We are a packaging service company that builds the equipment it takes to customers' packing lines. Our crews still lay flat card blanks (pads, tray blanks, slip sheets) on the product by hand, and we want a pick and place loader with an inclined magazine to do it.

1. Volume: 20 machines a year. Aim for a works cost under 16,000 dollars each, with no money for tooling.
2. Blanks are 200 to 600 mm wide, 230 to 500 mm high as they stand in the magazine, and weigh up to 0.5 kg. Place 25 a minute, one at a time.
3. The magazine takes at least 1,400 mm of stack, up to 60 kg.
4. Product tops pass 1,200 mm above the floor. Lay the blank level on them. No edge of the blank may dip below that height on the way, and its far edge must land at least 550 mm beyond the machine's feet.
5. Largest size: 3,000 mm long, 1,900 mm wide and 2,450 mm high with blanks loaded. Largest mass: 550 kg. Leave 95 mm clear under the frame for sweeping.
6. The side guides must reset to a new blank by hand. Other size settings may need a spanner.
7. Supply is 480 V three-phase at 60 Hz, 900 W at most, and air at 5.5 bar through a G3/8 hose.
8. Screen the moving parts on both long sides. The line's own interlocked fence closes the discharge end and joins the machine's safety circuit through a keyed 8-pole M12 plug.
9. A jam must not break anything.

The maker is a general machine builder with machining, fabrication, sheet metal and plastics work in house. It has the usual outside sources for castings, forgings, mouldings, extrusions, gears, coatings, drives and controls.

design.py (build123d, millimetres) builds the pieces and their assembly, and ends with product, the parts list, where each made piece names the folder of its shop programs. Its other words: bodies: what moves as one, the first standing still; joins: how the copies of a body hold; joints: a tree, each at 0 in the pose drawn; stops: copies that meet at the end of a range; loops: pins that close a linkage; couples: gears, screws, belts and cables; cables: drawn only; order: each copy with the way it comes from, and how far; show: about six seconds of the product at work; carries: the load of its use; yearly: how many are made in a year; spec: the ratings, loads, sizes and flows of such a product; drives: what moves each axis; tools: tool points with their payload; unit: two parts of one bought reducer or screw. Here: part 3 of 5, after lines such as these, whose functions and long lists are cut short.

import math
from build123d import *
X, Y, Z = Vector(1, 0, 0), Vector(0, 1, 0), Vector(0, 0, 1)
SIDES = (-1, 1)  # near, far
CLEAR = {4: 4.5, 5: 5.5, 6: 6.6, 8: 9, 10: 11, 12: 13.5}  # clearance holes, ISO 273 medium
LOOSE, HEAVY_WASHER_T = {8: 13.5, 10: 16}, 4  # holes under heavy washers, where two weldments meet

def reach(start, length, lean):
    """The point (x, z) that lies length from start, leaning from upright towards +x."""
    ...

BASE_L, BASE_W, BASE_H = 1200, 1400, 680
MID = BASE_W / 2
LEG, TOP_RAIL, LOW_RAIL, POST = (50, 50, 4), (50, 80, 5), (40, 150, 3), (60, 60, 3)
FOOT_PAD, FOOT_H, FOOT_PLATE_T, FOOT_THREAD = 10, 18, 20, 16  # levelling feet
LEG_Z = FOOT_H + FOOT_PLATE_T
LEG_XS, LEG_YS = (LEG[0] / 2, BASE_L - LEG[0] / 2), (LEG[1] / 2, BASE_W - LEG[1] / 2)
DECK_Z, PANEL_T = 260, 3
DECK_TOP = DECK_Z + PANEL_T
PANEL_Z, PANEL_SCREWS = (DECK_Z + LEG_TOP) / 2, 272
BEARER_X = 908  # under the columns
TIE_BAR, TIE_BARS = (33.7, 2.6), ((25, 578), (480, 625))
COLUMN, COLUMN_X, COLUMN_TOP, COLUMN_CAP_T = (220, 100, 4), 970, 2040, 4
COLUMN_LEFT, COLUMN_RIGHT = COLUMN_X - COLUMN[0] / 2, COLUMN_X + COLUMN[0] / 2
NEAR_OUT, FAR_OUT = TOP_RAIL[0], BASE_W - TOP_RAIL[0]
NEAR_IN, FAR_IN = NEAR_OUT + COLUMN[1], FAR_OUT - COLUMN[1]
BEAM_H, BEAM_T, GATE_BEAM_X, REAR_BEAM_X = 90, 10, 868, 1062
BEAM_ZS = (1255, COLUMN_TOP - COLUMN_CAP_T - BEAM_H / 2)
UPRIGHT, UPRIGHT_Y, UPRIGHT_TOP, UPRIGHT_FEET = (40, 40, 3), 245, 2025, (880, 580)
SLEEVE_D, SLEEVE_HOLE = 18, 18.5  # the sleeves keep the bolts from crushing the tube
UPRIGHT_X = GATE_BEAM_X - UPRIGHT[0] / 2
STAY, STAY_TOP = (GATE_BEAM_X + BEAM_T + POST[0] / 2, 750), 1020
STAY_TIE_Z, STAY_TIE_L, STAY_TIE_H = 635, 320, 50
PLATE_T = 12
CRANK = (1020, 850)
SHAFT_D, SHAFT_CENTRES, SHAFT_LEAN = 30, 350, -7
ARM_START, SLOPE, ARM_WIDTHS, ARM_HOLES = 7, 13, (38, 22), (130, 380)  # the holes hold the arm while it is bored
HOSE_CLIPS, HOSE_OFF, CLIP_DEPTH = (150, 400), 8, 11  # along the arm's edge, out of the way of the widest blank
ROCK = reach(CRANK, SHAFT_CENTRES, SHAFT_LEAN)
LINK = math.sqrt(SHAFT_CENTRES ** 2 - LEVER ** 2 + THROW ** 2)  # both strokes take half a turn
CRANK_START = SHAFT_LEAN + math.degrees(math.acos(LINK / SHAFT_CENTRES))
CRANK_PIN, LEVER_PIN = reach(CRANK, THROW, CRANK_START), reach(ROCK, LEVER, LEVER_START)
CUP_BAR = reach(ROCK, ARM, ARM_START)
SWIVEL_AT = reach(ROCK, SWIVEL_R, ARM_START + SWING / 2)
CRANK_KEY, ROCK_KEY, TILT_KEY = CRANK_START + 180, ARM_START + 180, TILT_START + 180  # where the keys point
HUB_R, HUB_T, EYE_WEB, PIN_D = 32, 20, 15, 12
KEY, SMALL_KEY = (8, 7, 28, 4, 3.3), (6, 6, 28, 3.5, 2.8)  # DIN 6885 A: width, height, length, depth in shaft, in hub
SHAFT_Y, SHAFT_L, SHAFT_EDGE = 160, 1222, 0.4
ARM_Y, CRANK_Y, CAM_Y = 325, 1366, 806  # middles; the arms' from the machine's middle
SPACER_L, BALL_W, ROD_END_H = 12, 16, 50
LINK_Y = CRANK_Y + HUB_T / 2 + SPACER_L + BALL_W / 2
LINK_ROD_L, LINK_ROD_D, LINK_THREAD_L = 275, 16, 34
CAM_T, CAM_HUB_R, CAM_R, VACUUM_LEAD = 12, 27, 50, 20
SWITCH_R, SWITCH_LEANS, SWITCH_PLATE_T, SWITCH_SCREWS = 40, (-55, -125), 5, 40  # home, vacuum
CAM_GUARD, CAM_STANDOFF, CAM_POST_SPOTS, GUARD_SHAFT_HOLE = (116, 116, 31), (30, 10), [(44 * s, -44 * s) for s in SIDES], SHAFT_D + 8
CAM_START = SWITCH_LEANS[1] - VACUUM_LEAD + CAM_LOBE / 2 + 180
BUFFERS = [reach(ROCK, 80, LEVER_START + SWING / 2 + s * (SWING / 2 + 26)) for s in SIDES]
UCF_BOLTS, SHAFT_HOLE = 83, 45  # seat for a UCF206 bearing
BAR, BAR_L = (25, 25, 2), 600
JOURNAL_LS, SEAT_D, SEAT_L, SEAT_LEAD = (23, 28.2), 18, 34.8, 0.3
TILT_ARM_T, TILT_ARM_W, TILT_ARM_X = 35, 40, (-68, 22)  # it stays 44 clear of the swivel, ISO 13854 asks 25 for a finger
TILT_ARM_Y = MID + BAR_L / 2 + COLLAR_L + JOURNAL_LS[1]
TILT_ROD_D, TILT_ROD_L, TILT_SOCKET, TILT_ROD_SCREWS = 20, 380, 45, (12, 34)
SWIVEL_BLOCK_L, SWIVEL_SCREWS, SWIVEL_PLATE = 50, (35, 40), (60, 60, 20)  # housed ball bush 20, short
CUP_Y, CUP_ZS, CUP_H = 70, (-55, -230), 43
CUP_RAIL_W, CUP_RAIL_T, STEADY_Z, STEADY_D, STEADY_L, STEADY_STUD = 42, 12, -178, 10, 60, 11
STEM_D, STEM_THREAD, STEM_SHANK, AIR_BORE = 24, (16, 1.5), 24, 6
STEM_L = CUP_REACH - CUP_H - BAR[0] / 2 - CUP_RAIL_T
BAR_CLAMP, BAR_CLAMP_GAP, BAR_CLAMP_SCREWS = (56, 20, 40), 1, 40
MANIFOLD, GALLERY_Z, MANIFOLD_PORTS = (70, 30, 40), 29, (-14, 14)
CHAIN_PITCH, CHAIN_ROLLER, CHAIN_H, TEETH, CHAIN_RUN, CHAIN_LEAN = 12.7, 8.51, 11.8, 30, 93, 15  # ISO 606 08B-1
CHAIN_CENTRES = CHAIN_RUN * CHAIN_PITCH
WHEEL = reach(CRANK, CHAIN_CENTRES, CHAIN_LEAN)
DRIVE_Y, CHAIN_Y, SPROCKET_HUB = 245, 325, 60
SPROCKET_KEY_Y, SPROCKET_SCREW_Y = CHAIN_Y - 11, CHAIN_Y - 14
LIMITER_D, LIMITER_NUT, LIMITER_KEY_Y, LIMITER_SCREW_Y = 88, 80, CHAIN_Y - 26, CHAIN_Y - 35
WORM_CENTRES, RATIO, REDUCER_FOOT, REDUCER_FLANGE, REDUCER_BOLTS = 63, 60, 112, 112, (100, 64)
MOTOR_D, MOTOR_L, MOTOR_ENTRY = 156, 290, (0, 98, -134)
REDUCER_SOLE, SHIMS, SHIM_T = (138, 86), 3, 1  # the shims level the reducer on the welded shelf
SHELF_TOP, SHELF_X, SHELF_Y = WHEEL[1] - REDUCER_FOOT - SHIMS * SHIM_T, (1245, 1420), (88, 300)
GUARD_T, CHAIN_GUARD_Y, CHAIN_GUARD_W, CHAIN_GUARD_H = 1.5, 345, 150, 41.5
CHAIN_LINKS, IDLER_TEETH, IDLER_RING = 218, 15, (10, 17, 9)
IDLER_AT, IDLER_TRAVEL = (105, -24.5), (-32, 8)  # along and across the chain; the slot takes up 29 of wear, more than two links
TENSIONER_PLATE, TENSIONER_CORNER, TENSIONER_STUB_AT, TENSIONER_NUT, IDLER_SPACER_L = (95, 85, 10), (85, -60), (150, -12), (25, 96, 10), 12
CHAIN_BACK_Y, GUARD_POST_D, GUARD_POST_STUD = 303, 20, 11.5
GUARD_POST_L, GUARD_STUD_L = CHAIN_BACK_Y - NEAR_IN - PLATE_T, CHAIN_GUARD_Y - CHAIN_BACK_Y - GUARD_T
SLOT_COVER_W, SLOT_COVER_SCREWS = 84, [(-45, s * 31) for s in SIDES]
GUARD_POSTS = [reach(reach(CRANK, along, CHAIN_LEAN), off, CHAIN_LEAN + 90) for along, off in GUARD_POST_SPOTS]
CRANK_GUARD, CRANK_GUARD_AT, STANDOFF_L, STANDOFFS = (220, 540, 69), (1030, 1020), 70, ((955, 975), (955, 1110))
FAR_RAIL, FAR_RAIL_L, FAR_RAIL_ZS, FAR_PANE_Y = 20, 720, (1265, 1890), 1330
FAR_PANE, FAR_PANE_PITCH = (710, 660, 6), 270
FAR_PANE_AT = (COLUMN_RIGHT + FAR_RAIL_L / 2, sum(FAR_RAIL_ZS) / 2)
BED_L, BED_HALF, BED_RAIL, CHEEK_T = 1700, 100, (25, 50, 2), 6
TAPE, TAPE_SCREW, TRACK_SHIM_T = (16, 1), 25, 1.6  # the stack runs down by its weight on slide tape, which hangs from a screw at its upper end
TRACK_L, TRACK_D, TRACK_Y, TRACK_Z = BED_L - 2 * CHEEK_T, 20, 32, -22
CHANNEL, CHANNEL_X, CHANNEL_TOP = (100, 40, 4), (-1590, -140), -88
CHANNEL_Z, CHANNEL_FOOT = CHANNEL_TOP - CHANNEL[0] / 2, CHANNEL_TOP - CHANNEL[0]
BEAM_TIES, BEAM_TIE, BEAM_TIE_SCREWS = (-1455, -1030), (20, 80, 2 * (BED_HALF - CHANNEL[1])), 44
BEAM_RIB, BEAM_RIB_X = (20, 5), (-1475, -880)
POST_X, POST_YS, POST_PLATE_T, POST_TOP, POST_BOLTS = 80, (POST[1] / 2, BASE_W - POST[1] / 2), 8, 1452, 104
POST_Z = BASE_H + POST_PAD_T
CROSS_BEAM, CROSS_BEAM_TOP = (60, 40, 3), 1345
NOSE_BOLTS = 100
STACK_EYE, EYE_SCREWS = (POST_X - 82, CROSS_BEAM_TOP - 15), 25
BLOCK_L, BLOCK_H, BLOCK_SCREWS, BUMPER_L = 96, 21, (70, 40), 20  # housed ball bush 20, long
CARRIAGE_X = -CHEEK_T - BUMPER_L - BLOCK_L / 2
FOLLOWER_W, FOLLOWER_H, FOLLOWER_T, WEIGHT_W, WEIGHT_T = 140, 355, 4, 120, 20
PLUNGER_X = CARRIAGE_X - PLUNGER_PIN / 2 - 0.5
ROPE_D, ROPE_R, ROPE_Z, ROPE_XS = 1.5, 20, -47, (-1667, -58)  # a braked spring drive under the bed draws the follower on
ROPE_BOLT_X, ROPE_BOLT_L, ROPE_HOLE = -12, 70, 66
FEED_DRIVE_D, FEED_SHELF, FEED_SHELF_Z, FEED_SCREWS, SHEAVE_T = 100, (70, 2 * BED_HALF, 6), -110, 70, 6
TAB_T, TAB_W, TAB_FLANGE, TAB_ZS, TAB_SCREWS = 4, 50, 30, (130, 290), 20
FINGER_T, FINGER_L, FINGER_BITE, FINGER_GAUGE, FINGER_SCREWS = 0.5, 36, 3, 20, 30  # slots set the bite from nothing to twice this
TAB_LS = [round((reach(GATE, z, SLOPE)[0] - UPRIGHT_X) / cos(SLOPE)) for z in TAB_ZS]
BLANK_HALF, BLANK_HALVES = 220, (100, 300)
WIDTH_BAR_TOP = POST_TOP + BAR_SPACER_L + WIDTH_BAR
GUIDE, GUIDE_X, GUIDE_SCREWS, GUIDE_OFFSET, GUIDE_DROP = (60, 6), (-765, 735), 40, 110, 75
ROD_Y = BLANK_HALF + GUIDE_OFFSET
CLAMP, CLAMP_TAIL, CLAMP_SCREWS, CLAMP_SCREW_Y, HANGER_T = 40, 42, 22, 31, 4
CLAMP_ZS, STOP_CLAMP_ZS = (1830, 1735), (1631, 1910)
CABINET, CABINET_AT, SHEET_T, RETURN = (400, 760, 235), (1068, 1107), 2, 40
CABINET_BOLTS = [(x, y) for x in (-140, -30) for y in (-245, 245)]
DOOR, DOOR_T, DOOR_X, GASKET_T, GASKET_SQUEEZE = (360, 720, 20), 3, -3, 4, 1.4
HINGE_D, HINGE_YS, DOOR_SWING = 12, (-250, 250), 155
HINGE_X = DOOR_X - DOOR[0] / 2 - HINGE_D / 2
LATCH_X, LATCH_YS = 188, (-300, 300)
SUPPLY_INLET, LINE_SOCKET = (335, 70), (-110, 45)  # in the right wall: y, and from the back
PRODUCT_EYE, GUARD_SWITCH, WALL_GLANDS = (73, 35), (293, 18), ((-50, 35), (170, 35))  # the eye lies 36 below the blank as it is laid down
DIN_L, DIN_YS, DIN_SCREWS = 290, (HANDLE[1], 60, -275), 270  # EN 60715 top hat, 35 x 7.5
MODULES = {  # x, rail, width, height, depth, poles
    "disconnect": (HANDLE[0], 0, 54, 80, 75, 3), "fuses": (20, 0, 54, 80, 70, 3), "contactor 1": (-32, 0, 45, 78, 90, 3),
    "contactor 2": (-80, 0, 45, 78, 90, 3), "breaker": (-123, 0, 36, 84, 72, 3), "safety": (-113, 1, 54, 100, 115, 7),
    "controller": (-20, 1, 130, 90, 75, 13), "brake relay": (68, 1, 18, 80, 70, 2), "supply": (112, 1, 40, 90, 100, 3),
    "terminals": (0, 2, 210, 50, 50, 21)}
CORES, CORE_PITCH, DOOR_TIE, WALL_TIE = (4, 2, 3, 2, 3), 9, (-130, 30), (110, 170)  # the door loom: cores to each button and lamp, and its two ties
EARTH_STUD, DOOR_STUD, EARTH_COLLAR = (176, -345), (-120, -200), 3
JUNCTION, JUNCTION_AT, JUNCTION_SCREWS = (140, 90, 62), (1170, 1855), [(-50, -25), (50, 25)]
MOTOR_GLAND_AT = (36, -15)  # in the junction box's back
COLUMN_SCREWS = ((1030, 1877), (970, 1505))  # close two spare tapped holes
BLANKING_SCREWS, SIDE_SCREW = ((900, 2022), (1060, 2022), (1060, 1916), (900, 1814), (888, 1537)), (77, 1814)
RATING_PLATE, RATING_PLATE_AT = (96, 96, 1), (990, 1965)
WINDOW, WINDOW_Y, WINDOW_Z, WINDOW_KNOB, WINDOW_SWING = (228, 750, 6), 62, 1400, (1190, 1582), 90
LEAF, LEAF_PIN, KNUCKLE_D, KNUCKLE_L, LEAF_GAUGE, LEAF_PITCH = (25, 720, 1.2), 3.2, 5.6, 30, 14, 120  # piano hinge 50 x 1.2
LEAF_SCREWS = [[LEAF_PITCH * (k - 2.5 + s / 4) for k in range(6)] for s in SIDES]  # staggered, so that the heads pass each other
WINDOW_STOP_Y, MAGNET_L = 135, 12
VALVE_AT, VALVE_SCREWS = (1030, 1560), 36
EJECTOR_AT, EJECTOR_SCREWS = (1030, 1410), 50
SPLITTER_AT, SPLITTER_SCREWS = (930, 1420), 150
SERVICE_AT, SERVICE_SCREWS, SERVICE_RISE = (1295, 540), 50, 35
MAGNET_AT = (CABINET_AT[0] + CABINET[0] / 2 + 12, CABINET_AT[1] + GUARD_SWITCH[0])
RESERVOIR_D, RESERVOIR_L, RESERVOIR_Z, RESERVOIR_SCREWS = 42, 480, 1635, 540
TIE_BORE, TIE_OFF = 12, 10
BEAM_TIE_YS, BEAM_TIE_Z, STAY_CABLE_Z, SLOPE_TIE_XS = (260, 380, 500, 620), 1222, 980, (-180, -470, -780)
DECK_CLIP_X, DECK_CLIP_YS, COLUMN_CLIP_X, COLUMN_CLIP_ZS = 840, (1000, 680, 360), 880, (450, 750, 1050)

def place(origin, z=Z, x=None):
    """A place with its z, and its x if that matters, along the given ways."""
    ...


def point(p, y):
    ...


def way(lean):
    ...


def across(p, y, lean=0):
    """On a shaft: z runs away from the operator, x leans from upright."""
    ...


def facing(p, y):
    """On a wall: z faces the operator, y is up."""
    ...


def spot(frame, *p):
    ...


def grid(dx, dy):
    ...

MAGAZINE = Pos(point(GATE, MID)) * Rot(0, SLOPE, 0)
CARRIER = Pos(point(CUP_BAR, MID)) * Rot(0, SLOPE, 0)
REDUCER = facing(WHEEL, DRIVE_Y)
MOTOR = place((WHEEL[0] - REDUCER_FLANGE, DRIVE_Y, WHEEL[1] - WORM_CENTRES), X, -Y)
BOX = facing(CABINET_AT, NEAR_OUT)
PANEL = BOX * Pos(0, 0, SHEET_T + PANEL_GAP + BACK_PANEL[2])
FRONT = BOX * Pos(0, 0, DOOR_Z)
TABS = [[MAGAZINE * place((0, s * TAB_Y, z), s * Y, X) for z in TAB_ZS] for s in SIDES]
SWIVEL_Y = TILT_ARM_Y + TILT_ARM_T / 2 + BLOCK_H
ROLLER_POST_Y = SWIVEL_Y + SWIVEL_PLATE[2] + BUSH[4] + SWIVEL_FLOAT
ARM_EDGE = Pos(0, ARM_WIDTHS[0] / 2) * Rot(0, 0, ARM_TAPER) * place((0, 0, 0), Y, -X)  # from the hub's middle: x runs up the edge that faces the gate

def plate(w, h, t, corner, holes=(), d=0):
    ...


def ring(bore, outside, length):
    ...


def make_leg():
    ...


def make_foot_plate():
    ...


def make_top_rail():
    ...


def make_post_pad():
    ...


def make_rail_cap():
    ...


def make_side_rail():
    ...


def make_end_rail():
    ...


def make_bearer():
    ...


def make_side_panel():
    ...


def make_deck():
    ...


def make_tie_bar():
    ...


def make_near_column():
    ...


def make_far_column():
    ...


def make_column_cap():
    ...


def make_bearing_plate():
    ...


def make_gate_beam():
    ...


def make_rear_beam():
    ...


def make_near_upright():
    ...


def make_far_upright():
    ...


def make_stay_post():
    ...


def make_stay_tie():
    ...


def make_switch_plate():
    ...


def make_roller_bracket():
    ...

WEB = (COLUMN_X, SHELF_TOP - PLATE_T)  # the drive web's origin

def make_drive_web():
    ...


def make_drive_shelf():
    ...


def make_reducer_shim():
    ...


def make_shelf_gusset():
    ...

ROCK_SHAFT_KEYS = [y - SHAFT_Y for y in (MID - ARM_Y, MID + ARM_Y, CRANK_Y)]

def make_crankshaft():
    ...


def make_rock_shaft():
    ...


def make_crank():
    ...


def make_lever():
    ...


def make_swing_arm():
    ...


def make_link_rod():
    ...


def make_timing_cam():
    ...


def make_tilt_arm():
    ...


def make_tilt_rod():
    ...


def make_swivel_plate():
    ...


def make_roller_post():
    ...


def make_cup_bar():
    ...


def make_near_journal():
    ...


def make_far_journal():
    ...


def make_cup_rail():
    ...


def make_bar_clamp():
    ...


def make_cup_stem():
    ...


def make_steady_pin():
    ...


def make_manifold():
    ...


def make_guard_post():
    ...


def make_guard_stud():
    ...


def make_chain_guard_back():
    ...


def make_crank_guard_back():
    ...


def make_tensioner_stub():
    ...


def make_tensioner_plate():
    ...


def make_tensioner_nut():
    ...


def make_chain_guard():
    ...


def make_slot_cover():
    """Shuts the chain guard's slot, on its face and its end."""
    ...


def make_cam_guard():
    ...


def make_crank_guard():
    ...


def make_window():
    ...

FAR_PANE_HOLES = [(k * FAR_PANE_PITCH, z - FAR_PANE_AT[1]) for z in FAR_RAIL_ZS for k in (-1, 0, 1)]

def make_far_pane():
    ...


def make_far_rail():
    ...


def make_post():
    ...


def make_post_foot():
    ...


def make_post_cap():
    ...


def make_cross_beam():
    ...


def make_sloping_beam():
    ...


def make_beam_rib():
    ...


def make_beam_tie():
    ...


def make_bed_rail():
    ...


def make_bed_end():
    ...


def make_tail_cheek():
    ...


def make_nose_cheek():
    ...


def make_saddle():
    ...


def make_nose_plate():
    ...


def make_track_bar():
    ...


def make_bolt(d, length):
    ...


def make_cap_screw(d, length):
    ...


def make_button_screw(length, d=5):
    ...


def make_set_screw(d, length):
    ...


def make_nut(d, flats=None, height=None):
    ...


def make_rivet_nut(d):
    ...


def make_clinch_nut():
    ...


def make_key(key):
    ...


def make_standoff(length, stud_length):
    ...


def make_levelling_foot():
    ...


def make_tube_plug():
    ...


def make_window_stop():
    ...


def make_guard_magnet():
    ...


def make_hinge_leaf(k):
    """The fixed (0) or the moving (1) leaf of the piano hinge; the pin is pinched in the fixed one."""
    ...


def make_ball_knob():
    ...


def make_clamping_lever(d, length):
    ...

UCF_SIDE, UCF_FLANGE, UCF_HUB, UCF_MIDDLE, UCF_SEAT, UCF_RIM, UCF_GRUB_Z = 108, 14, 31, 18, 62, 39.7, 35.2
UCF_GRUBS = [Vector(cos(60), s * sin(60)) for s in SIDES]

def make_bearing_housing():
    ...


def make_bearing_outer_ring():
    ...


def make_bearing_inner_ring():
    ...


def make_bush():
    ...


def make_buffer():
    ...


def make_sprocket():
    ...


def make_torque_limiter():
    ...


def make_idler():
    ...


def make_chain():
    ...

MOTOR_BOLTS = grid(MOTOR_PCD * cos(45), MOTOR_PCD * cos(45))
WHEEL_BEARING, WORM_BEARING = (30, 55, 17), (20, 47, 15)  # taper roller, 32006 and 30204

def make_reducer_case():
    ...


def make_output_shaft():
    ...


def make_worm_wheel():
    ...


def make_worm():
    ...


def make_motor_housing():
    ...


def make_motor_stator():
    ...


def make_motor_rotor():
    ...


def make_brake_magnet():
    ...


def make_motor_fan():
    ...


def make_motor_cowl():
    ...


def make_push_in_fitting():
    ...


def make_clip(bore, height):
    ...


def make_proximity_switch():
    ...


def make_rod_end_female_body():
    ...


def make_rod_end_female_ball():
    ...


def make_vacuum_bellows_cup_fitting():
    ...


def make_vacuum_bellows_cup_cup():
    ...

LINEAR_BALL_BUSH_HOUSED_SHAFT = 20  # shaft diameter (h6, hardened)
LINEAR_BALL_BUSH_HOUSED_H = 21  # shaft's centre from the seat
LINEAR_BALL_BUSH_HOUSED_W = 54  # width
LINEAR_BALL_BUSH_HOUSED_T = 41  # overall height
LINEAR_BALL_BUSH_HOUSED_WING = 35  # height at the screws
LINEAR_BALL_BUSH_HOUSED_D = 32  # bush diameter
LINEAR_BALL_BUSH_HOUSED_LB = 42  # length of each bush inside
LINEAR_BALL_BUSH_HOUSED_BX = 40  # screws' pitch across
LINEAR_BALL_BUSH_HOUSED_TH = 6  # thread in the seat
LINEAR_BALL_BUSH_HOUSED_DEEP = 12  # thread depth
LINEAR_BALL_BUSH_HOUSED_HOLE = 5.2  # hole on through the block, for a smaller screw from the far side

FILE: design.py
def make_linear_ball_bush_housed_block(length, pitch, bushes):
    with BuildPart() as block:
        with BuildSketch(Plane.XZ):  # an extrusion: two wings and a raised middle over the bush
            with BuildLine():
                Polyline((0, 0), (LINEAR_BALL_BUSH_HOUSED_W / 2, 0), (LINEAR_BALL_BUSH_HOUSED_W / 2, LINEAR_BALL_BUSH_HOUSED_WING), (LINEAR_BALL_BUSH_HOUSED_D * 0.45, LINEAR_BALL_BUSH_HOUSED_WING), (LINEAR_BALL_BUSH_HOUSED_D * 0.35, LINEAR_BALL_BUSH_HOUSED_T), (0, LINEAR_BALL_BUSH_HOUSED_T), close=True)
            make_face()
            mirror(about=Plane.YZ)
        extrude(amount=length / 2, both=True)
        with Locations(Location((0, 0, LINEAR_BALL_BUSH_HOUSED_H), (90, 0, 0))):
            Cylinder(LINEAR_BALL_BUSH_HOUSED_D / 2, length, mode=Mode.SUBTRACT)
            Cylinder(LINEAR_BALL_BUSH_HOUSED_D / 2, bushes * LINEAR_BALL_BUSH_HOUSED_LB)  # the bush, held by a retaining ring at each end
            Cylinder(LINEAR_BALL_BUSH_HOUSED_D * 0.3 + LINEAR_BALL_BUSH_HOUSED_SHAFT * 0.2, bushes * LINEAR_BALL_BUSH_HOUSED_LB, mode=Mode.SUBTRACT)
            Cylinder(LINEAR_BALL_BUSH_HOUSED_D * 0.3 + LINEAR_BALL_BUSH_HOUSED_SHAFT * 0.2, bushes * LINEAR_BALL_BUSH_HOUSED_LB - LINEAR_BALL_BUSH_HOUSED_D * 0.06)
            Cylinder(LINEAR_BALL_BUSH_HOUSED_SHAFT / 2 + 0.02, length, mode=Mode.SUBTRACT)
        with GridLocations(LINEAR_BALL_BUSH_HOUSED_BX, pitch, 2, 2):
            Cylinder(LINEAR_BALL_BUSH_HOUSED_HOLE / 2, LINEAR_BALL_BUSH_HOUSED_T, align=(Align.CENTER, Align.CENTER, Align.MIN), mode=Mode.SUBTRACT)
            Cylinder(LINEAR_BALL_BUSH_HOUSED_TH / 2, LINEAR_BALL_BUSH_HOUSED_DEEP, align=(Align.CENTER, Align.CENTER, Align.MIN), mode=Mode.SUBTRACT)
    return block.part


WELD_ON_HINGE_L = 60  # length
WELD_ON_HINGE_D = 12  # barrel diameter
WELD_ON_HINGE_PIN = 7  # pin diameter
WELD_ON_HINGE_LIFT = 22  # height that the door lifts to come off
WELD_ON_HINGE_RING = 1  # thickness of the brass ring between the halves
WELD_ON_HINGE_NIPPLE = 0  # 1 if the upper half has a grease nipple M6, else 0


def weld_on_hinge_helper(side):
    """Half a barrel with its rounded end; side -1 is the lower half."""
    long = (WELD_ON_HINGE_L - WELD_ON_HINGE_RING) / 2
    with BuildPart() as half:
        with Locations(Location((0, side * (WELD_ON_HINGE_L - long) / 2, WELD_ON_HINGE_D / 2), (90, 0, 0))):
            Cylinder(WELD_ON_HINGE_D / 2, long)
        fillet(half.edges().filter_by(GeomType.CIRCLE).sort_by(lambda e: side * e.center().Y)[-1], WELD_ON_HINGE_D * 0.36)
    return half.part


def make_weld_on_hinge_lower_half():
    with BuildPart() as half:
        add(weld_on_hinge_helper(-1))
        with Locations(Location((0, (WELD_ON_HINGE_LIFT - WELD_ON_HINGE_RING) / 2, WELD_ON_HINGE_D / 2), (90, 0, 0))):
            Cylinder(WELD_ON_HINGE_PIN / 2, WELD_ON_HINGE_LIFT + WELD_ON_HINGE_RING)
        chamfer(half.edges().filter_by(GeomType.CIRCLE).sort_by(Axis.Y)[-1], WELD_ON_HINGE_PIN * 0.15)
    return half.part


def make_weld_on_hinge_upper_half():
    with BuildPart() as half:
        add(weld_on_hinge_helper(1))
        with Locations(Location((0, WELD_ON_HINGE_LIFT / 2, WELD_ON_HINGE_D / 2), (90, 0, 0))):
            Cylinder(WELD_ON_HINGE_PIN / 2 + 0.1, WELD_ON_HINGE_LIFT + 2, mode=Mode.SUBTRACT)
        if WELD_ON_HINGE_NIPPLE:
            with Locations((0, WELD_ON_HINGE_L / 4, WELD_ON_HINGE_D - 0.5)):
                Cylinder(3.8, 3.5, align=(Align.CENTER, Align.CENTER, Align.MIN))
                Cylinder(2.2, 8, align=(Align.CENTER, Align.CENTER, Align.MIN))
                with Locations((0, 0, 7)):
                    Cylinder(3.2, 2.5, align=(Align.CENTER, Align.CENTER, Align.MIN))
                Cylinder(1, 20, mode=Mode.SUBTRACT)  # the grease's way to the pin
    return half.part


def make_weld_on_hinge_ring():
    with BuildPart() as ring:
        with Locations(Location((0, 0, WELD_ON_HINGE_D / 2), (90, 0, 0))):
            Cylinder(WELD_ON_HINGE_D / 2, WELD_ON_HINGE_RING - 0.04)
            Cylinder(WELD_ON_HINGE_PIN / 2 + 0.1, WELD_ON_HINGE_RING, mode=Mode.SUBTRACT)
    return ring.part


SHAFT_SEAL_D = 30  # shaft diameter
SHAFT_SEAL_OD = 47  # outer diameter, of the housing's bore
SHAFT_SEAL_W = 7  # width
SHAFT_SEAL_DUST = 0  # dust lips: 0 for type A, 1 for type AS


def make_shaft_seal_seal():
    r, h, w = SHAFT_SEAL_D / 2, (SHAFT_SEAL_OD - SHAFT_SEAL_D) / 2, SHAFT_SEAL_W  # h is the room between shaft and housing
    ring = [(0.93, 0), (1, 0.1), (1, 0.9), (0.93, 1), (0.76, 1), (0.72, 0.95), (0.72, 0.28)]
    # the lip touches the shaft at 0.72 of the width: steep (45 deg) on the oil side, shallow (25 deg) on the air side
    lip = [(0.3, 0.28), (0.25, 0.42), (0.3, 0.56), (0.3, 0.76), (0.36, 0.8), (0.36, 0.88), (0.3, 0.95), (0.23, 0.95), (0, 0.72), (0.205, 0.28), (0.22, 0)]
    with BuildPart() as seal:
        with BuildSketch(Plane.XZ):
            with BuildLine():
                Polyline(*[(r + a * h, b * w) for a, b in ring], *[(r + a * w, b * w) for a, b in lip], close=True)
            make_face()
            with Locations((r + 0.34 * w, 0.66 * w)):
                Circle(0.07 * w)  # the garter spring, in its groove, a little to the air side of the edge
            if SHAFT_SEAL_DUST:
                with BuildLine():
                    Polyline(*[(r + a * w, b * w) for a, b in [(0.25, 0.02), (0.25, 0.2), (0, 0.1), (0, 0.04)]], close=True)
                make_face()
        revolve(axis=Axis.Z)
    return seal.part


# Places that several pieces share

FLIP = Rot(180, 0, 0)
CORNERS = [(x, y) for y in LEG_YS for x in LEG_XS]
RAIL_Z, LOW_RAIL_Z = BASE_H - TOP_RAIL[1] / 2, DECK_Z - LOW_RAIL[1] / 2
COLUMNS = [Pos(COLUMN_X, y, DECK_TOP) for y in ((NEAR_OUT + NEAR_IN) / 2, (FAR_OUT + FAR_IN) / 2)]
BEARINGS = [place(point(p, y), z, X) for p in (CRANK, ROCK) for y, z in ((NEAR_IN + PLATE_T, Y), (FAR_IN - PLATE_T, -Y))]
GRUB_SCREWS = [unit * place(grub * (SHAFT_D / 2 + 6) + Z * UCF_GRUB_Z, grub) for unit in BEARINGS for grub in UCF_GRUBS]
HUBS = [across(CRANK, LIMITER_KEY_Y, CRANK_KEY), across(CRANK, CRANK_Y, CRANK_KEY), *[across(ROCK, SHAFT_Y + y, ROCK_KEY) for y in ROCK_SHAFT_KEYS], across(WHEEL, SPROCKET_KEY_Y, CRANK_KEY)]
HUB_SCREWS = [hub * place((SHAFT_D, 0, z), X) for hub, z in zip(HUBS, (LIMITER_SCREW_Y - LIMITER_KEY_Y, 0, 0, 0, 0, SPROCKET_SCREW_Y - SPROCKET_KEY_Y))]
CONROD = place(point(CRANK_PIN, LINK_Y), way(CRANK_START), way(CRANK_START + 90))
PINS = [across(p, LINK_Y) for p in (CRANK_PIN, LEVER_PIN)]
TILTER = across(CUP_BAR, TILT_ARM_Y, TILT_KEY)
TILT_ROD = TILTER * place((TILT_ARM_X[0] + TILT_SOCKET, 0, TILT_ARM_T / 2), -X, Y)
SWIVEL = across(SWIVEL_AT, SWIVEL_Y, TILT_KEY)
CUP_RAILS = [CARRIER * place((-BAR[0] / 2, s * CUP_Y, 0), -X, Z) for s in SIDES]
STEMS = [rail * Pos(z, 0, CUP_RAIL_T) for rail in CUP_RAILS for z in CUP_ZS]
CUPS = [stem * Pos(0, 0, STEM_L) * FLIP for stem in STEMS]
HEADER = CARRIER * place((BAR[0] / 2, 0, 0), X, -Z)
HEADER_PORTS = [HEADER * place((x, s * MANIFOLD[1] / 2, GALLERY_Z), s * Y) for s in SIDES for x in MANIFOLD_PORTS] + [HEADER * place((MANIFOLD[0] / 2, 0, GALLERY_Z), X)]
STEM_PORTS = [stem * Pos(0, 0, -STEM_SHANK) * FLIP for stem in STEMS]
BAR_CLAMPS = [seat * Pos(0, 0, -BAR_CLAMP[2] - BAR_CLAMP_GAP) for seat in (*CUP_RAILS, HEADER)]
CARRIER_SEATS = [*[clamp * Pos(s * BAR_CLAMP_SCREWS / 2, 0) * FLIP for clamp in BAR_CLAMPS for s in SIDES], TILTER * Pos(0, 0, TILT_ARM_T + 2)]
REDUCER_SEATS = [Pos(WHEEL[0] + x, DRIVE_Y + y, WEB[1]) * FLIP for x, y in grid(*REDUCER_BOLTS)]
LOCKED_SEATS = [*[pin * Pos(0, 0, BALL_W / 2) for pin in PINS], across(SWIVEL_AT, FAR_IN)]
CHAIN_BACK, CHAIN_FACE = [across(CRANK, y, CHAIN_LEAN) for y in (CHAIN_BACK_Y, CHAIN_GUARD_Y)]
IDLER = across(CRANK, CHAIN_Y, CHAIN_LEAN) * Pos(*IDLER_AT)
SWITCHES = [reach(CRANK, SWITCH_R, lean) for lean in SWITCH_LEANS]
SWITCH_Y, SWITCH_TIP_Y = STAY[1] + POST[1] / 2, CAM_Y - CAM_T / 2 - 2
SHAFT_GUARDS = [place(point(CRANK, SWITCH_Y + SWITCH_PLATE_T), Y, X) * FLIP, CHAIN_BACK]  # over the cam and over the limiter's nut; z points into the wall
CAM_POSTS = [wall * Pos(*p) * FLIP for wall in SHAFT_GUARDS for p in CAM_POST_SPOTS]
GATE_BOLTS = [place((GATE_BEAM_X, MID + s * UPRIGHT_Y, z), X) for s, z in (*[(s, z) for s in SIDES for z in BEAM_ZS], (1, STAY_TIE_Z))]
CARRIAGE = MAGAZINE * Pos(CARRIAGE_X, 0, TRACK_Z + BLOCK_H)
PLUNGER, ROPE_BOLT = [CARRIAGE * Pos(x, 0, FOLLOWER_T + WEIGHT_T) for x in (PLUNGER_X, ROPE_BOLT_X)]
SHEAVES = [MAGAZINE * Pos(x, ROPE_R, ROPE_Z) for x in ROPE_XS]
FEED_DRIVE = MAGAZINE * Pos(ROPE_XS[1], ROPE_R, FEED_SHELF_Z)
RIBS = [MAGAZINE * place((0, s * (BEAM_TIE[2] / 2 + CHANNEL[2]), CHANNEL_Z + t * BEAM_TIE_SCREWS / 2), s * Y, X) for s in SIDES for t in SIDES]
FINGERS = [tab * place((0, 0, FINGER_GAUGE), X, Y) for side in TABS for tab in side]
FINGER_SEATS = [finger * Pos(s * FINGER_SCREWS / 2, 0, FINGER_T) for finger in FINGERS for s in SIDES]
CHEEK_YS = (-BED_HALF, BED_HALF + CHEEK_T)
RODS = [Pos(POST_X, MID + s * ROD_Y) for s in SIDES]
CLAMPS = [RODS[0] * Pos(0, 0, CLAMP_ZS[0]), RODS[1] * Pos(0, 0, CLAMP_ZS[1]) * Rot(0, 0, 180), RODS[0] * Pos(0, 0, STOP_CLAMP_ZS[0]) * FLIP, RODS[1] * Pos(0, 0, STOP_CLAMP_ZS[1])]
HANGERS = [clamp * Pos(0, 0, -CLAMP / 2) * Rot(0, 180, 0) for clamp in CLAMPS[:2]]
GUIDES = [place((POST_X, MID + s * BLANK_HALF, z - GUIDE_DROP), -s * Y, way(90 + SLOPE)) for s, z in zip(SIDES, CLAMP_ZS)]
ROOF = BOX * place((0, CABINET[1] / 2, 0), -Y, X)
HINGES = [BOX * Pos(HINGE_X, y, CABINET[2] - 0.04) for y in HINGE_YS]
HINGE_AXIS = spot(HINGES[0], 0, 0, HINGE_D / 2)
LATCHES = [FRONT * Pos(LATCH_X, y) for y in LATCH_YS]
EARTHS = [BOX * Pos(*EARTH_STUD, SHEET_T), FRONT * Pos(*DOOR_STUD, -DOOR_T) * FLIP]
LOOM_SEATS = [("Door-1", FRONT * place((*DOOR_TIE, -DOOR_T), -Z, -Y)), ("Cabinet shell-1", BOX * place((SHEET_T - CABINET[0] / 2, *WALL_TIE), X, Y))]
GEAR = {name: PANEL * Pos(x, DIN_YS[rail]) for name, (x, rail, *_) in MODULES.items()}
VALVE, EJECTOR, SPLITTER = [place(point(p, NEAR_IN), Y, X) for p in (VALVE_AT, EJECTOR_AT, SPLITTER_AT)]
SERVICE = place((COLUMN_LEFT, *SERVICE_AT), -X, -Y)
RESERVOIR = facing((UPRIGHT_X, RESERVOIR_Z), MID - UPRIGHT_Y - UPRIGHT[1] / 2)
INLET, SOCKET_SEAT, *GLANDS = [BOX * place((CABINET[0] / 2, *p), X, -Z) for p in (SUPPLY_INLET, LINE_SOCKET, *WALL_GLANDS)]
SENSORS = [facing(STACK_EYE, MID - BED_HALF - CHEEK_T), *[BOX * place((CABINET[0] / 2, *p), X, -Z) for p in (PRODUCT_EYE, GUARD_SWITCH)]]
MOTOR_GLANDS = [MOTOR * place(MOTOR_ENTRY, -Z, X), facing(JUNCTION_AT, NEAR_IN) * Pos(*MOTOR_GLAND_AT) * FLIP]
HOSE_CLIP_SEATS = [*[("Swing arm-1", HUBS[2] * ARM_EDGE * Pos(r, 0)) for r in HOSE_CLIPS],
                   *[("Deck-1", place((DECK_CLIP_X, y, DECK_TOP), Z, -Y)) for y in DECK_CLIP_YS], *[("Near column-1", across((COLUMN_CLIP_X, z), NEAR_IN)) for z in COLUMN_CLIP_ZS]]
TIE_SEATS = [*[("Gate beam-1", place((GATE_BEAM_X + BEAM_T, y, BEAM_TIE_Z), X, Y)) for y in BEAM_TIE_YS], ("Stay post-1", place((STAY[0], STAY[1] - POST[1] / 2, STAY_CABLE_Z), -Y, -Z)),
             *[("Sloping beam-1", MAGAZINE * place((x, -BEAM_TIE[2] / 2, CHANNEL_Z), Y, -X)) for x in SLOPE_TIE_XS]]
SWITCH_NUTS = [across((STAY[0], CRANK[1] + s * SWITCH_SCREWS / 2), SWITCH_Y) for s in SIDES]

PANEL_NUTS = [place((x, BASE_W * (y > MID), PANEL_Z + s * PANEL_SCREWS / 2), (0, y - MID, 0)) for x, y in CORNERS for s in SIDES]
TAB_NUTS = [tab * Pos(-length, s * TAB_SCREWS / 2, TAB_T) * FLIP for side in TABS for tab, length in zip(side, TAB_LS) for s in SIDES]
SERVICE_NUTS = [SERVICE * Pos(s * SERVICE_SCREWS / 2, SERVICE_RISE) for s in SIDES]
RESERVOIR_NUTS = [RESERVOIR * Pos(0, s * RESERVOIR_SCREWS / 2) for s in SIDES]
COLUMN_NUTS, CABINET_NUTS = [facing(p, NEAR_OUT) for p in COLUMN_SCREWS], [BOX * Pos(*p) for p in CABINET_BOLTS]
POST_SEATS = [Pos(POST_X + s * POST_BOLTS / 2, y, POST_Z + POST_PLATE_T) for y in LEG_YS for s in SIDES]
TAPE_NUTS = [MAGAZINE * Pos(CHEEK_T - BED_L + TAPE_SCREW, s * (BED_HALF - BED_RAIL[0] / 2)) for s in SIDES]
RIVETED = {  # thread: each nut's tube and place
    d: [(tube_copy, where) for tube_copy, places in hosts for where in places] for d, hosts in {
        5: [("Stay post-1", SWITCH_NUTS), ("Far column-1", SERVICE_NUTS), ("Near upright-1", TAB_NUTS[:4] + RESERVOIR_NUTS), ("Far upright-1", TAB_NUTS[4:]),
            ("Bed rail-1", TAPE_NUTS[:1]), ("Bed rail-2", TAPE_NUTS[1:]), *[(f"Leg-{k + 1}", PANEL_NUTS[2 * k:2 * k + 2]) for k in range(4)]],
        6: [("Far column-1", [across(p, FAR_OUT) for p in (*BUFFERS, *STANDOFFS)])],
        8: [("Near column-1", COLUMN_NUTS + CABINET_NUTS)]}.items()}
FRAME_EARTH = CABINET_NUTS[2] * Pos(0, 0, SHEET_T)
CABINET_SEATS = [nut * Pos(0, 0, SHEET_T + (k == 2)) for k, nut in enumerate(CABINET_NUTS)]
WINDOW_AXIS = Vector(COLUMN_RIGHT + KNUCKLE_D / 2, WINDOW_Y + KNUCKLE_D / 2, WINDOW_Z)
LEAVES = [place(WINDOW_AXIS - z * KNUCKLE_D / 2, z, x) for z, x in ((X, Y), (Y, -X))]
LEAF_SEATS = [leaf * Pos(-s * LEAF_GAUGE, y) for leaf, s, screws in zip(LEAVES, SIDES, LEAF_SCREWS) for y in screws]
LEAF_NUTS = [seat * Pos(0, 0, -WINDOW[2]) * FLIP for seat in LEAF_SEATS[6:]]
WINDOW_SEATS = [across(MAGNET_AT, WINDOW_Y), *[across((FAR_PANE_AT[0] + x, FAR_PANE_AT[1] + z), FAR_PANE_Y + FAR_PANE[2]) for x, z in FAR_PANE_HOLES]]
LOOSE_SEATS = [*POST_SEATS, *[Pos(POST_X, y, WIDTH_BAR_TOP) for y in POST_YS], *[across(p, CHAIN_GUARD_Y + GUARD_T) for p in GUARD_POSTS]]
NOSE_SEATS = [place((GATE_BEAM_X + BEAM_T, MID + s * NOSE_BOLTS / 2, BEAM_ZS[0]), X) for s in SIDES]
SMALL_UNITS = [(VALVE, VALVE_SCREWS), (EJECTOR, EJECTOR_SCREWS), (SPLITTER, SPLITTER_SCREWS), *[(sensor, EYE_SCREWS) for sensor in SENSORS]]


def raised(places, height):
    return [where * Pos(0, 0, height) for where in places]


def each(places, piece):
    return [where * piece for where in places]


if __name__ == "__main__":
    assembly = Compound(children=[
        *each([Pos(x, y, LEG_Z) * Rot(0, 0, 180 * (y < MID)) for x, y in CORNERS], make_leg()),  # Leg
        *each([Pos(x, y, FOOT_H) for x, y in CORNERS], make_foot_plate()),  # Foot plate
        *each([Pos(x, y) for x, y in CORNERS], make_levelling_foot()),  # Levelling foot
        *each([Pos(x, y, FOOT_PAD) for x, y in CORNERS], make_nut(FOOT_THREAD, 24, 8)),  # Foot nut
        *each([place((PANEL_T, y, RAIL_Z), X, Y) for y in LEG_YS], make_top_rail()),  # Top rail
        *each([place((x, y, RAIL_Z), X, Y) for y in LEG_YS for x in (0, BASE_L - PANEL_T)], make_rail_cap()),  # Rail cap
        *each([Pos(POST_X, y, BASE_H) for y in LEG_YS], make_post_pad()),  # Post pad
        *each([place((LEG[0], y, LOW_RAIL_Z), X, Y) for y in LEG_YS], make_side_rail()),  # Side rail
        *each([place((x, LEG[1], LOW_RAIL_Z), Y, -X) for x in LEG_XS], make_end_rail()),  # End rail
        place((BEARER_X, (LEG[1] + LOW_RAIL[0]) / 2, DECK_Z - POST[1] / 2), Y, -X) * make_bearer(),  # Bearer-1
        *each([facing((BASE_L / 2, PANEL_Z), y) for y in (0, BASE_W + PANEL_T)], make_side_panel()),  # Side panel
        *each(raised(PANEL_NUTS, PANEL_T), make_button_screw(16)),  # Side panel screw
        Pos(BASE_L / 2, MID, DECK_Z) * make_deck(),  # Deck-1
        *each([across(p, NEAR_OUT) for p in TIE_BARS], make_tie_bar()),  # Tie bar
        COLUMNS[0] * make_near_column(),  # Near column-1
        COLUMNS[1] * make_far_column(),  # Far column-1
        *each([column * Pos(0, 0, COLUMN_TOP - COLUMN_CAP_T - DECK_TOP) for column in COLUMNS], make_column_cap()),  # Column cap
        *each([where for _, where in RIVETED[5]], make_rivet_nut(5)),  # Rivet nut M5
        *each([where for _, where in RIVETED[6]], make_rivet_nut(6)),  # Rivet nut M6
        *each([where for _, where in RIVETED[8]], make_rivet_nut(8)),  # Rivet nut M8
        *each(COLUMN_NUTS, make_bolt(8, 16)),  # Column screw
        *each([*[facing(p, NEAR_OUT) for p in BLANKING_SCREWS], place((COLUMN_LEFT, *SIDE_SCREW), -X)], make_button_screw(8, 4)),  # Blanking screw
        facing(RATING_PLATE_AT, NEAR_OUT) * plate(*RATING_PLATE, 4),  # Rating plate-1
        *each([facing(CRANK, y) for y in (NEAR_IN + PLATE_T, FAR_IN)], make_bearing_plate()),  # Bearing plate
        *each([place((GATE_BEAM_X, MID, z), X, Y) for z in BEAM_ZS], make_gate_beam()),  # Gate beam
        place((REAR_BEAM_X, MID, BEAM_ZS[1]), X, Y) * make_rear_beam(),  # Rear beam-1
        Pos(UPRIGHT_X, MID - UPRIGHT_Y, UPRIGHT_FEET[0]) * make_near_upright(),  # Near upright-1
        Pos(UPRIGHT_X, MID + UPRIGHT_Y, UPRIGHT_FEET[1]) * make_far_upright(),  # Far upright-1
        *each([bolt * Pos(0, 0, -UPRIGHT[0]) * FLIP for bolt in GATE_BOLTS[1:]], make_bolt(10, 65)),  # Upright bolt
        place(spot(GATE_BOLTS[0], 0, 0, -UPRIGHT[0]), -X, Z) * make_clamping_lever(10, 63),  # Upright lever-1
        *each([bolt * Pos(0, 0, -UPRIGHT[0]) for bolt in GATE_BOLTS], ring(10.5, SLEEVE_D, UPRIGHT[0] - UPRIGHT[2])),  # Upright sleeve
        *each([bolt * Pos(0, 0, BEAM_T) for bolt in GATE_BOLTS], ring(10.5, 20, 2)),  # Upright washer
        *each([bolt * Pos(0, 0, BEAM_T + 2) for bolt in GATE_BOLTS], make_nut(10)),  # Upright nut
        Pos(*STAY, DECK_TOP) * make_stay_post(),  # Stay post-1
        Pos(*STAY, STAY_TOP) * make_tube_plug(),  # Tube plug-1
        place((GATE_BEAM_X, STAY[1] - POST[1] / 2 + 10, STAY_TIE_Z), X, Y) * make_stay_tie(),  # Stay tie-1
        facing(SWIVEL_AT, FAR_IN) * make_roller_bracket(),  # Roller bracket-1
        facing(WEB, NEAR_IN + PLATE_T) * make_drive_web(),  # Drive web-1
        Pos(WHEEL[0], DRIVE_Y, WEB[1]) * make_drive_shelf(),  # Drive shelf-1
        place((WHEEL[0] - PLATE_T / 2, NEAR_IN + PLATE_T, WEB[1]), X, Y) * make_shelf_gusset(),  # Shelf gusset-1

        *each(BEARINGS, make_bearing_housing()),  # Bearing housing
        *each(BEARINGS, make_bearing_outer_ring()),  # Bearing outer ring
        *each(BEARINGS, make_bearing_inner_ring()),  # Bearing inner ring
        *each(GRUB_SCREWS, make_set_screw(6, 6)),  # Bearing grub screw
        *each([unit * Pos(*p, UCF_FLANGE) for unit in BEARINGS for p in grid(UCF_BOLTS, UCF_BOLTS)], make_bolt(10, 25)),  # Bearing bolt
        across(CRANK, SHAFT_Y, CRANK_KEY) * make_crankshaft(),  # Crankshaft-1
        across(ROCK, SHAFT_Y, ROCK_KEY) * make_rock_shaft(),  # Rock shaft-1
        *each([hub * place((SHAFT_D / 2 - KEY[3], 0, 0), X, Z) for hub in HUBS], make_key(KEY)),  # Key
        *each(HUB_SCREWS, make_set_screw(8, 12)),  # Hub screw
        HUBS[1] * Pos(0, 0, -HUB_T / 2) * make_crank(),  # Crank-1
        HUBS[4] * Pos(0, 0, -HUB_T / 2) * make_lever(),  # Rock lever-1
        *each([hub * Pos(0, 0, -HUB_T / 2) for hub in HUBS[2:4]], make_swing_arm()),  # Swing arm
        *each([seat for _, seat in HOSE_CLIP_SEATS], make_clip(9, HOSE_OFF)),  # Hose clip
        *each([seat for _, seat in TIE_SEATS], make_clip(TIE_BORE, TIE_OFF)),  # Cable tie
        CONROD * Pos(0, 0, (LINK - LINK_ROD_L) / 2) * make_link_rod(),  # Link rod-1
        CONROD * Rot(0, 180, 0) * make_rod_end_female_body(),  # Rod end right-1
        CONROD * Pos(0, 0, LINK) * make_rod_end_female_body(),  # Rod end left-1
        CONROD * make_rod_end_female_ball(),  # Rod end ball right-1
        CONROD * Pos(0, 0, LINK) * make_rod_end_female_ball(),  # Rod end ball left-1
        CONROD * Pos(0, 0, ROD_END_H) * make_nut(12, height=6),  # Lock nut right-1
        CONROD * Pos(0, 0, LINK - ROD_END_H) * FLIP * make_nut(12, height=6),  # Lock nut left-1
        *each([pin * Pos(0, 0, -BALL_W / 2 - SPACER_L) for pin in PINS], ring(12.2, 18, SPACER_L)),  # Pin spacer
        *each(LOCKED_SEATS, ring(13, 19.5, 2.5)),  # Pin washer
        *each(raised(LOCKED_SEATS[:2], 2.5), make_bolt(12, 50)),  # Pin bolt
        *each([across(p, FAR_OUT + GUARD_T) for p in BUFFERS], make_buffer()),  # Buffer
        across(CRANK, CAM_Y - CAM_T / 2, CAM_START) * make_timing_cam(),  # Timing cam-1
        place(point(CRANK, CAM_Y) + way(CAM_START) * CAM_HUB_R, way(CAM_START)) * make_set_screw(6, 12),  # Cam screw-1
        facing(CRANK, SWITCH_Y + SWITCH_PLATE_T) * make_switch_plate(),  # Switch plate-1
        *each(raised(SWITCH_NUTS, SWITCH_PLATE_T), make_button_screw(16)),  # Switch plate screw
        *each([across(p, SWITCH_TIP_Y) for p in SWITCHES], make_proximity_switch()),  # Proximity switch
        *each([across(p, SWITCH_Y + y) for y in (-4, SWITCH_PLATE_T) for p in SWITCHES], make_nut(12, 17, 4)),  # Switch nut
        *each(CAM_POSTS, make_standoff(*CAM_STANDOFF)),  # Cam standoff
        SHAFT_GUARDS[0] * Pos(0, 0, -CAM_STANDOFF[0] - GUARD_T) * make_cam_guard(),  # Cam guard-1
        SHAFT_GUARDS[1] * Pos(0, 0, -CAM_STANDOFF[0] - GUARD_T) * make_cam_guard(),  # Limiter guard-1
        *each([post * Pos(0, 0, -GUARD_T) * FLIP for post in CAM_POSTS[2:]], make_nut(6)),  # Standoff nut
        *each(raised(CAM_POSTS, CAM_STANDOFF[0] + GUARD_T), make_bolt(6, 12)),  # Cam guard screw

        *each([*[place(point(CUP_BAR, MID + s * (ARM_Y - HUB_T / 2)), -s * Y) for s in SIDES], SWIVEL * Pos(0, 0, SWIVEL_PLATE[2])], make_bush()),  # Bush
        CARRIER * place((0, -BAR_L / 2, 0), Y, -X) * make_cup_bar(),  # Cup bar-1
        facing(CUP_BAR, MID - BAR_L / 2) * make_near_journal(),  # Near journal-1
        across(CUP_BAR, MID + BAR_L / 2, TILT_KEY) * make_far_journal(),  # Far journal-1
        TILTER * make_tilt_arm(),  # Tilt arm-1
        TILTER * place((SEAT_D / 2 - SMALL_KEY[3], 0, TILT_ARM_T / 2), X, Z) * make_key(SMALL_KEY),  # Tilt key-1
        TILTER * Pos(0, 0, TILT_ARM_T) * ring(6.4, 25, 2),  # Tilt washer-1
        CARRIER_SEATS[6] * Pos(0, 0, 1.8) * make_bolt(6, 12),  # Tilt screw-1
        across(SWIVEL_AT, ROLLER_POST_Y) * make_roller_post(),  # Roller post-1
        LOCKED_SEATS[2] * Pos(0, 0, 2.5) * make_bolt(12, 30),  # Roller post bolt-1
        TILT_ROD * make_tilt_rod(),  # Tilt rod-1
        *each([TILT_ROD * place((TILT_ARM_W / 2, 0, z), X) for z in TILT_ROD_SCREWS], make_cap_screw(6, 25)),  # Tilt rod screw
        SWIVEL * place((0, 0, 0), -Z, Y) * make_linear_ball_bush_housed_block(SWIVEL_BLOCK_L, SWIVEL_SCREWS[0], 1),  # Swivel bush-1
        SWIVEL * make_swivel_plate(),  # Swivel plate-1
        *each([SWIVEL * Pos(*p, SWIVEL_PLATE[2]) for p in grid(*SWIVEL_SCREWS)], make_cap_screw(6, 30)),  # Swivel screw
        *each(CUP_RAILS, make_cup_rail()),  # Cup rail
        *each(BAR_CLAMPS, make_bar_clamp()),  # Bar clamp
        *each(CARRIER_SEATS, ring(6.5, 10.8, 1.8)),  # Carrier washer
        *each(raised(CARRIER_SEATS[:4], 1.8), make_cap_screw(6, 55)),  # Rail screw
        *each(raised(CARRIER_SEATS[4:6], 1.8), make_cap_screw(6, 55)),  # Manifold screw
        HEADER * make_manifold(),  # Manifold-1
        *each(STEMS, make_cup_stem()),  # Cup stem
        *each([stem * Pos(0, 0, -CUP_RAIL_T) * FLIP for stem in STEMS], make_nut(16, 24, 8)),  # Stem nut
        *each(CUPS, make_vacuum_bellows_cup_fitting()),  # Cup fitting
        *each(CUPS, make_vacuum_bellows_cup_cup()),  # Suction cup
        *each(STEM_PORTS + HEADER_PORTS, make_push_in_fitting()),  # Hose fitting
        *each([rail * Pos(STEADY_Z, 0, CUP_RAIL_T) for rail in CUP_RAILS], make_steady_pin()),  # Steady pin

        REDUCER * make_reducer_case(),  # Reducer case-1
        across(WHEEL, DRIVE_Y, CRANK_KEY) * make_output_shaft(),  # Output shaft-1
        across(WHEEL, DRIVE_Y) * make_worm_wheel(),  # Worm wheel-1
        MOTOR * make_worm(),  # Worm-1
        *each([across(WHEEL, DRIVE_Y + y) for y in (-41, 24)], ring(*WHEEL_BEARING)),  # Wheel bearing
        *each([MOTOR * Pos(0, 0, REDUCER_FLANGE + z) for z in (-60, 45)], ring(*WORM_BEARING)),  # Worm bearing
        facing(WHEEL, DRIVE_Y + 51) * make_shaft_seal_seal(),  # Output seal-1
        MOTOR * Pos(0, 0, 20) * make_shaft_seal_seal(),  # Input seal-1
        *each([Pos(WHEEL[0], DRIVE_Y, SHELF_TOP + k * SHIM_T) for k in range(SHIMS)], make_reducer_shim()),  # Reducer shim
        *each(REDUCER_SEATS, ring(8.7, 16.6, 2)),  # Reducer washer
        *each(raised(REDUCER_SEATS, 2), make_bolt(8, 30)),  # Reducer bolt
        MOTOR * make_motor_housing(),  # Motor housing-1
        MOTOR * make_motor_stator(),  # Motor stator-1
        MOTOR * make_motor_rotor(),  # Motor rotor-1
        *each([MOTOR * Pos(0, 0, z) for z in (-30, -179)], ring(20, 47, 14)),  # Motor bearing
        MOTOR * make_brake_magnet(),  # Brake magnet-1
        MOTOR * Pos(0, 0, -189.8) * ring(20, 80, 7.6),  # Brake disc-1
        MOTOR * Pos(0, 0, 18 - MOTOR_L) * make_motor_fan(),  # Motor fan-1
        MOTOR * make_motor_cowl(),  # Motor cowl-1
        *each([MOTOR * Pos(*p, 10) for p in MOTOR_BOLTS], make_bolt(6, 20)),  # Motor bolt
        across(WHEEL, CHAIN_Y, CRANK_KEY) * make_sprocket(),  # Sprocket-1
        across(CRANK, CHAIN_Y, CRANK_KEY) * make_torque_limiter(),  # Torque limiter-1
        across(CRANK, CHAIN_Y, CHAIN_LEAN) * make_chain(),  # Chain-1
        across(GUARD_POSTS[1], NEAR_IN + PLATE_T) * make_guard_post(),  # Guard post-1
        CHAIN_BACK * make_chain_guard_back(),  # Chain guard back-1
        *each([across(p, CHAIN_BACK_Y + GUARD_T) for p in GUARD_POSTS], make_guard_stud()),  # Guard stud
        CHAIN_BACK * Pos(*TENSIONER_STUB_AT, -GUARD_POST_L) * make_tensioner_stub(),  # Tensioner stub-1
        CHAIN_BACK * Pos(0, 0, -TENSIONER_PLATE[2]) * make_tensioner_plate(),  # Tensioner plate-1
        CHAIN_BACK * Pos(*IDLER_AT, -TENSIONER_PLATE[2] - TENSIONER_NUT[2]) * make_tensioner_nut(),  # Tensioner nut-1
        CHAIN_BACK * Pos(*IDLER_AT, GUARD_T) * ring(10.5, 28, HEAVY_WASHER_T),  # Tensioner washer-1
        CHAIN_BACK * Pos(*IDLER_AT, GUARD_T + HEAVY_WASHER_T) * ring(10.5, 18, IDLER_SPACER_L),  # Tensioner spacer-1
        IDLER * Pos(0, 0, -IDLER_RING[2] / 2) * ring(*IDLER_RING),  # Tensioner ring-1
        IDLER * make_idler(),  # Chain tensioner-1
        IDLER * Pos(0, 0, IDLER_RING[2] / 2) * make_bolt(10, 50),  # Tensioner screw-1
        across(reach(CRANK, CHAIN_CENTRES / 2, CHAIN_LEAN), CHAIN_GUARD_Y + GUARD_T, CHAIN_LEAN) * FLIP * make_chain_guard(),  # Chain guard-1
        *each(raised(LOOSE_SEATS[6:], HEAVY_WASHER_T), make_bolt(8, 16)),  # Chain guard screw
        *each([CHAIN_FACE * Pos(*p) * FLIP for p in SLOT_COVER_SCREWS], make_clinch_nut()),  # Clinch nut
        CHAIN_FACE * Pos(0, 0, 2 * GUARD_T) * FLIP * make_slot_cover(),  # Slot cover-1
        *each([CHAIN_FACE * Pos(*p, 2 * GUARD_T) for p in SLOT_COVER_SCREWS], make_button_screw(8)),  # Slot cover screw
        facing(CRANK_GUARD_AT, FAR_OUT + GUARD_T) * make_crank_guard_back(),  # Crank guard back-1
        *each([across(p, FAR_OUT + GUARD_T) for p in STANDOFFS], make_standoff(STANDOFF_L, 16)),  # Standoff
        facing(CRANK_GUARD_AT, FAR_OUT + STANDOFF_L + 2 * GUARD_T) * make_crank_guard(),  # Crank guard-1
        *each([across(p, FAR_OUT + STANDOFF_L + 2 * GUARD_T) for p in STANDOFFS], make_bolt(6, 12)),  # Crank guard screw
        LEAVES[0] * make_hinge_leaf(0),  # Fixed leaf-1
        LEAVES[1] * make_hinge_leaf(1),  # Moving leaf-1
        *each(raised(LEAF_SEATS[:6], LEAF[2]), make_button_screw(8, 4)),  # Fixed leaf screw
        *each(raised(LEAF_SEATS[6:], LEAF[2]), make_button_screw(12, 4)),  # Moving leaf screw
        *each(LEAF_NUTS, ring(4.3, 9, 0.8)),  # Leaf washer
        *each(raised(LEAF_NUTS, 0.8), make_nut(4)),  # Leaf nut
        place((COLUMN_RIGHT, WINDOW_STOP_Y, WINDOW_KNOB[1]), -X) * make_window_stop(),  # Window stop-1
        facing((COLUMN_RIGHT, WINDOW_Z), WINDOW_Y) * make_window(),  # Guard window-1
        *each(WINDOW_SEATS, ring(5.3, 10, 1)),  # Window washer
        *each(raised(WINDOW_SEATS, 1), make_button_screw(12)),  # Window screw
        facing(WINDOW_KNOB, WINDOW_Y - WINDOW[2]) * make_ball_knob(),  # Window knob-1
        across(WINDOW_KNOB, WINDOW_Y) * make_bolt(8, 20),  # Knob screw-1
        facing(MAGNET_AT, WINDOW_Y - WINDOW[2]) * make_guard_magnet(),  # Guard magnet-1
        *each([facing((FAR_PANE_AT[0], z), FAR_PANE_Y - FAR_RAIL / 2) for z in FAR_RAIL_ZS], make_far_rail()),  # Far rail
        facing(FAR_PANE_AT, FAR_PANE_Y + FAR_PANE[2]) * make_far_pane(),  # Far pane-1

        *each([Pos(POST_X, y, POST_Z + POST_PLATE_T) * Rot(0, 0, 180) for y in POST_YS], make_post()),  # Post
        *each([Pos(POST_X, y, POST_Z) * Rot(0, 0, 180 * (y > MID)) for y in POST_YS], make_post_foot()),  # Post foot
        *each([Pos(POST_X, y, POST_TOP - POST_PLATE_T) for y in POST_YS], make_post_cap()),  # Post cap
        *each(LOOSE_SEATS, ring(8.4, 23, HEAVY_WASHER_T)),  # Large washer
        *each(raised(LOOSE_SEATS[:4], HEAVY_WASHER_T), make_bolt(8, 25)),  # Post bolt
        place((POST_X, POST[1], CROSS_BEAM_TOP - CROSS_BEAM[1] / 2), Y, -X) * make_cross_beam(),  # Cross beam-1
        *each([facing((POST_X, CROSS_BEAM_TOP), MID + y) for y in CHEEK_YS], make_saddle()),  # Saddle
        *each([MAGAZINE * place((CHANNEL_X[0], s * BEAM_TIE[2] / 2, CHANNEL_Z), X, -s * Z) for s in SIDES], make_sloping_beam()),  # Sloping beam
        *each([MAGAZINE * place((x, 0, CHANNEL_Z), Y, X) for x in BEAM_TIES], make_beam_tie()),  # Beam tie
        *each(RIBS, make_beam_rib()),  # Beam rib
        *each([rib * Pos(x, 0, BEAM_RIB[1]) for rib in RIBS for x in BEAM_TIES], make_bolt(8, 20)),  # Tie bolt
        *each([MAGAZINE * facing((CHANNEL_X[0], 0), y) for y in CHEEK_YS], make_tail_cheek()),  # Tail cheek
        *each([MAGAZINE * facing((0, 0), y) for y in CHEEK_YS], make_nose_cheek()),  # Nose cheek
        place((GATE_BEAM_X - BEAM_T, MID, BEAM_ZS[0]), X, Y) * make_nose_plate(),  # Nose plate-1
        *each(NOSE_SEATS, ring(10.5, 28, HEAVY_WASHER_T)),  # Nose washer
        *each(raised(NOSE_SEATS, HEAVY_WASHER_T), make_bolt(10, 25)),  # Nose bolt
        *each([MAGAZINE * place((CHEEK_T - BED_L, s * (BED_HALF - BED_RAIL[0] / 2), -BED_RAIL[1] / 2), X, Y) for s in SIDES], make_bed_rail()),  # Bed rail
        *each([MAGAZINE * Pos(-BED_L / 2, s * (BED_HALF - BED_RAIL[0] / 2)) for s in SIDES], plate(TRACK_L, *TAPE, 1, [(TAPE_SCREW - TRACK_L / 2, 0)], CLEAR[5])),  # Slide tape
        *each(raised(TAPE_NUTS, TAPE[1]), ring(5.3, 10, 1)),  # Tape washer
        *each(raised(TAPE_NUTS, TAPE[1] + 1), make_button_screw(16)),  # Tape screw
        *each([MAGAZINE * place((x, 0, -BED_RAIL[1] / 2), X, Y) for x in (-BED_L, -CHEEK_T)], make_bed_end()),  # Bed end
        *each([MAGAZINE * place((CHEEK_T - BED_L, s * TRACK_Y, TRACK_Z), X) for s in SIDES], make_track_bar()),  # Track bar
        *each([MAGAZINE * place((CHEEK_T - BED_L, s * TRACK_Y, TRACK_Z), X) for s in SIDES], ring(8.4, 16, TRACK_SHIM_T)),  # Track shim
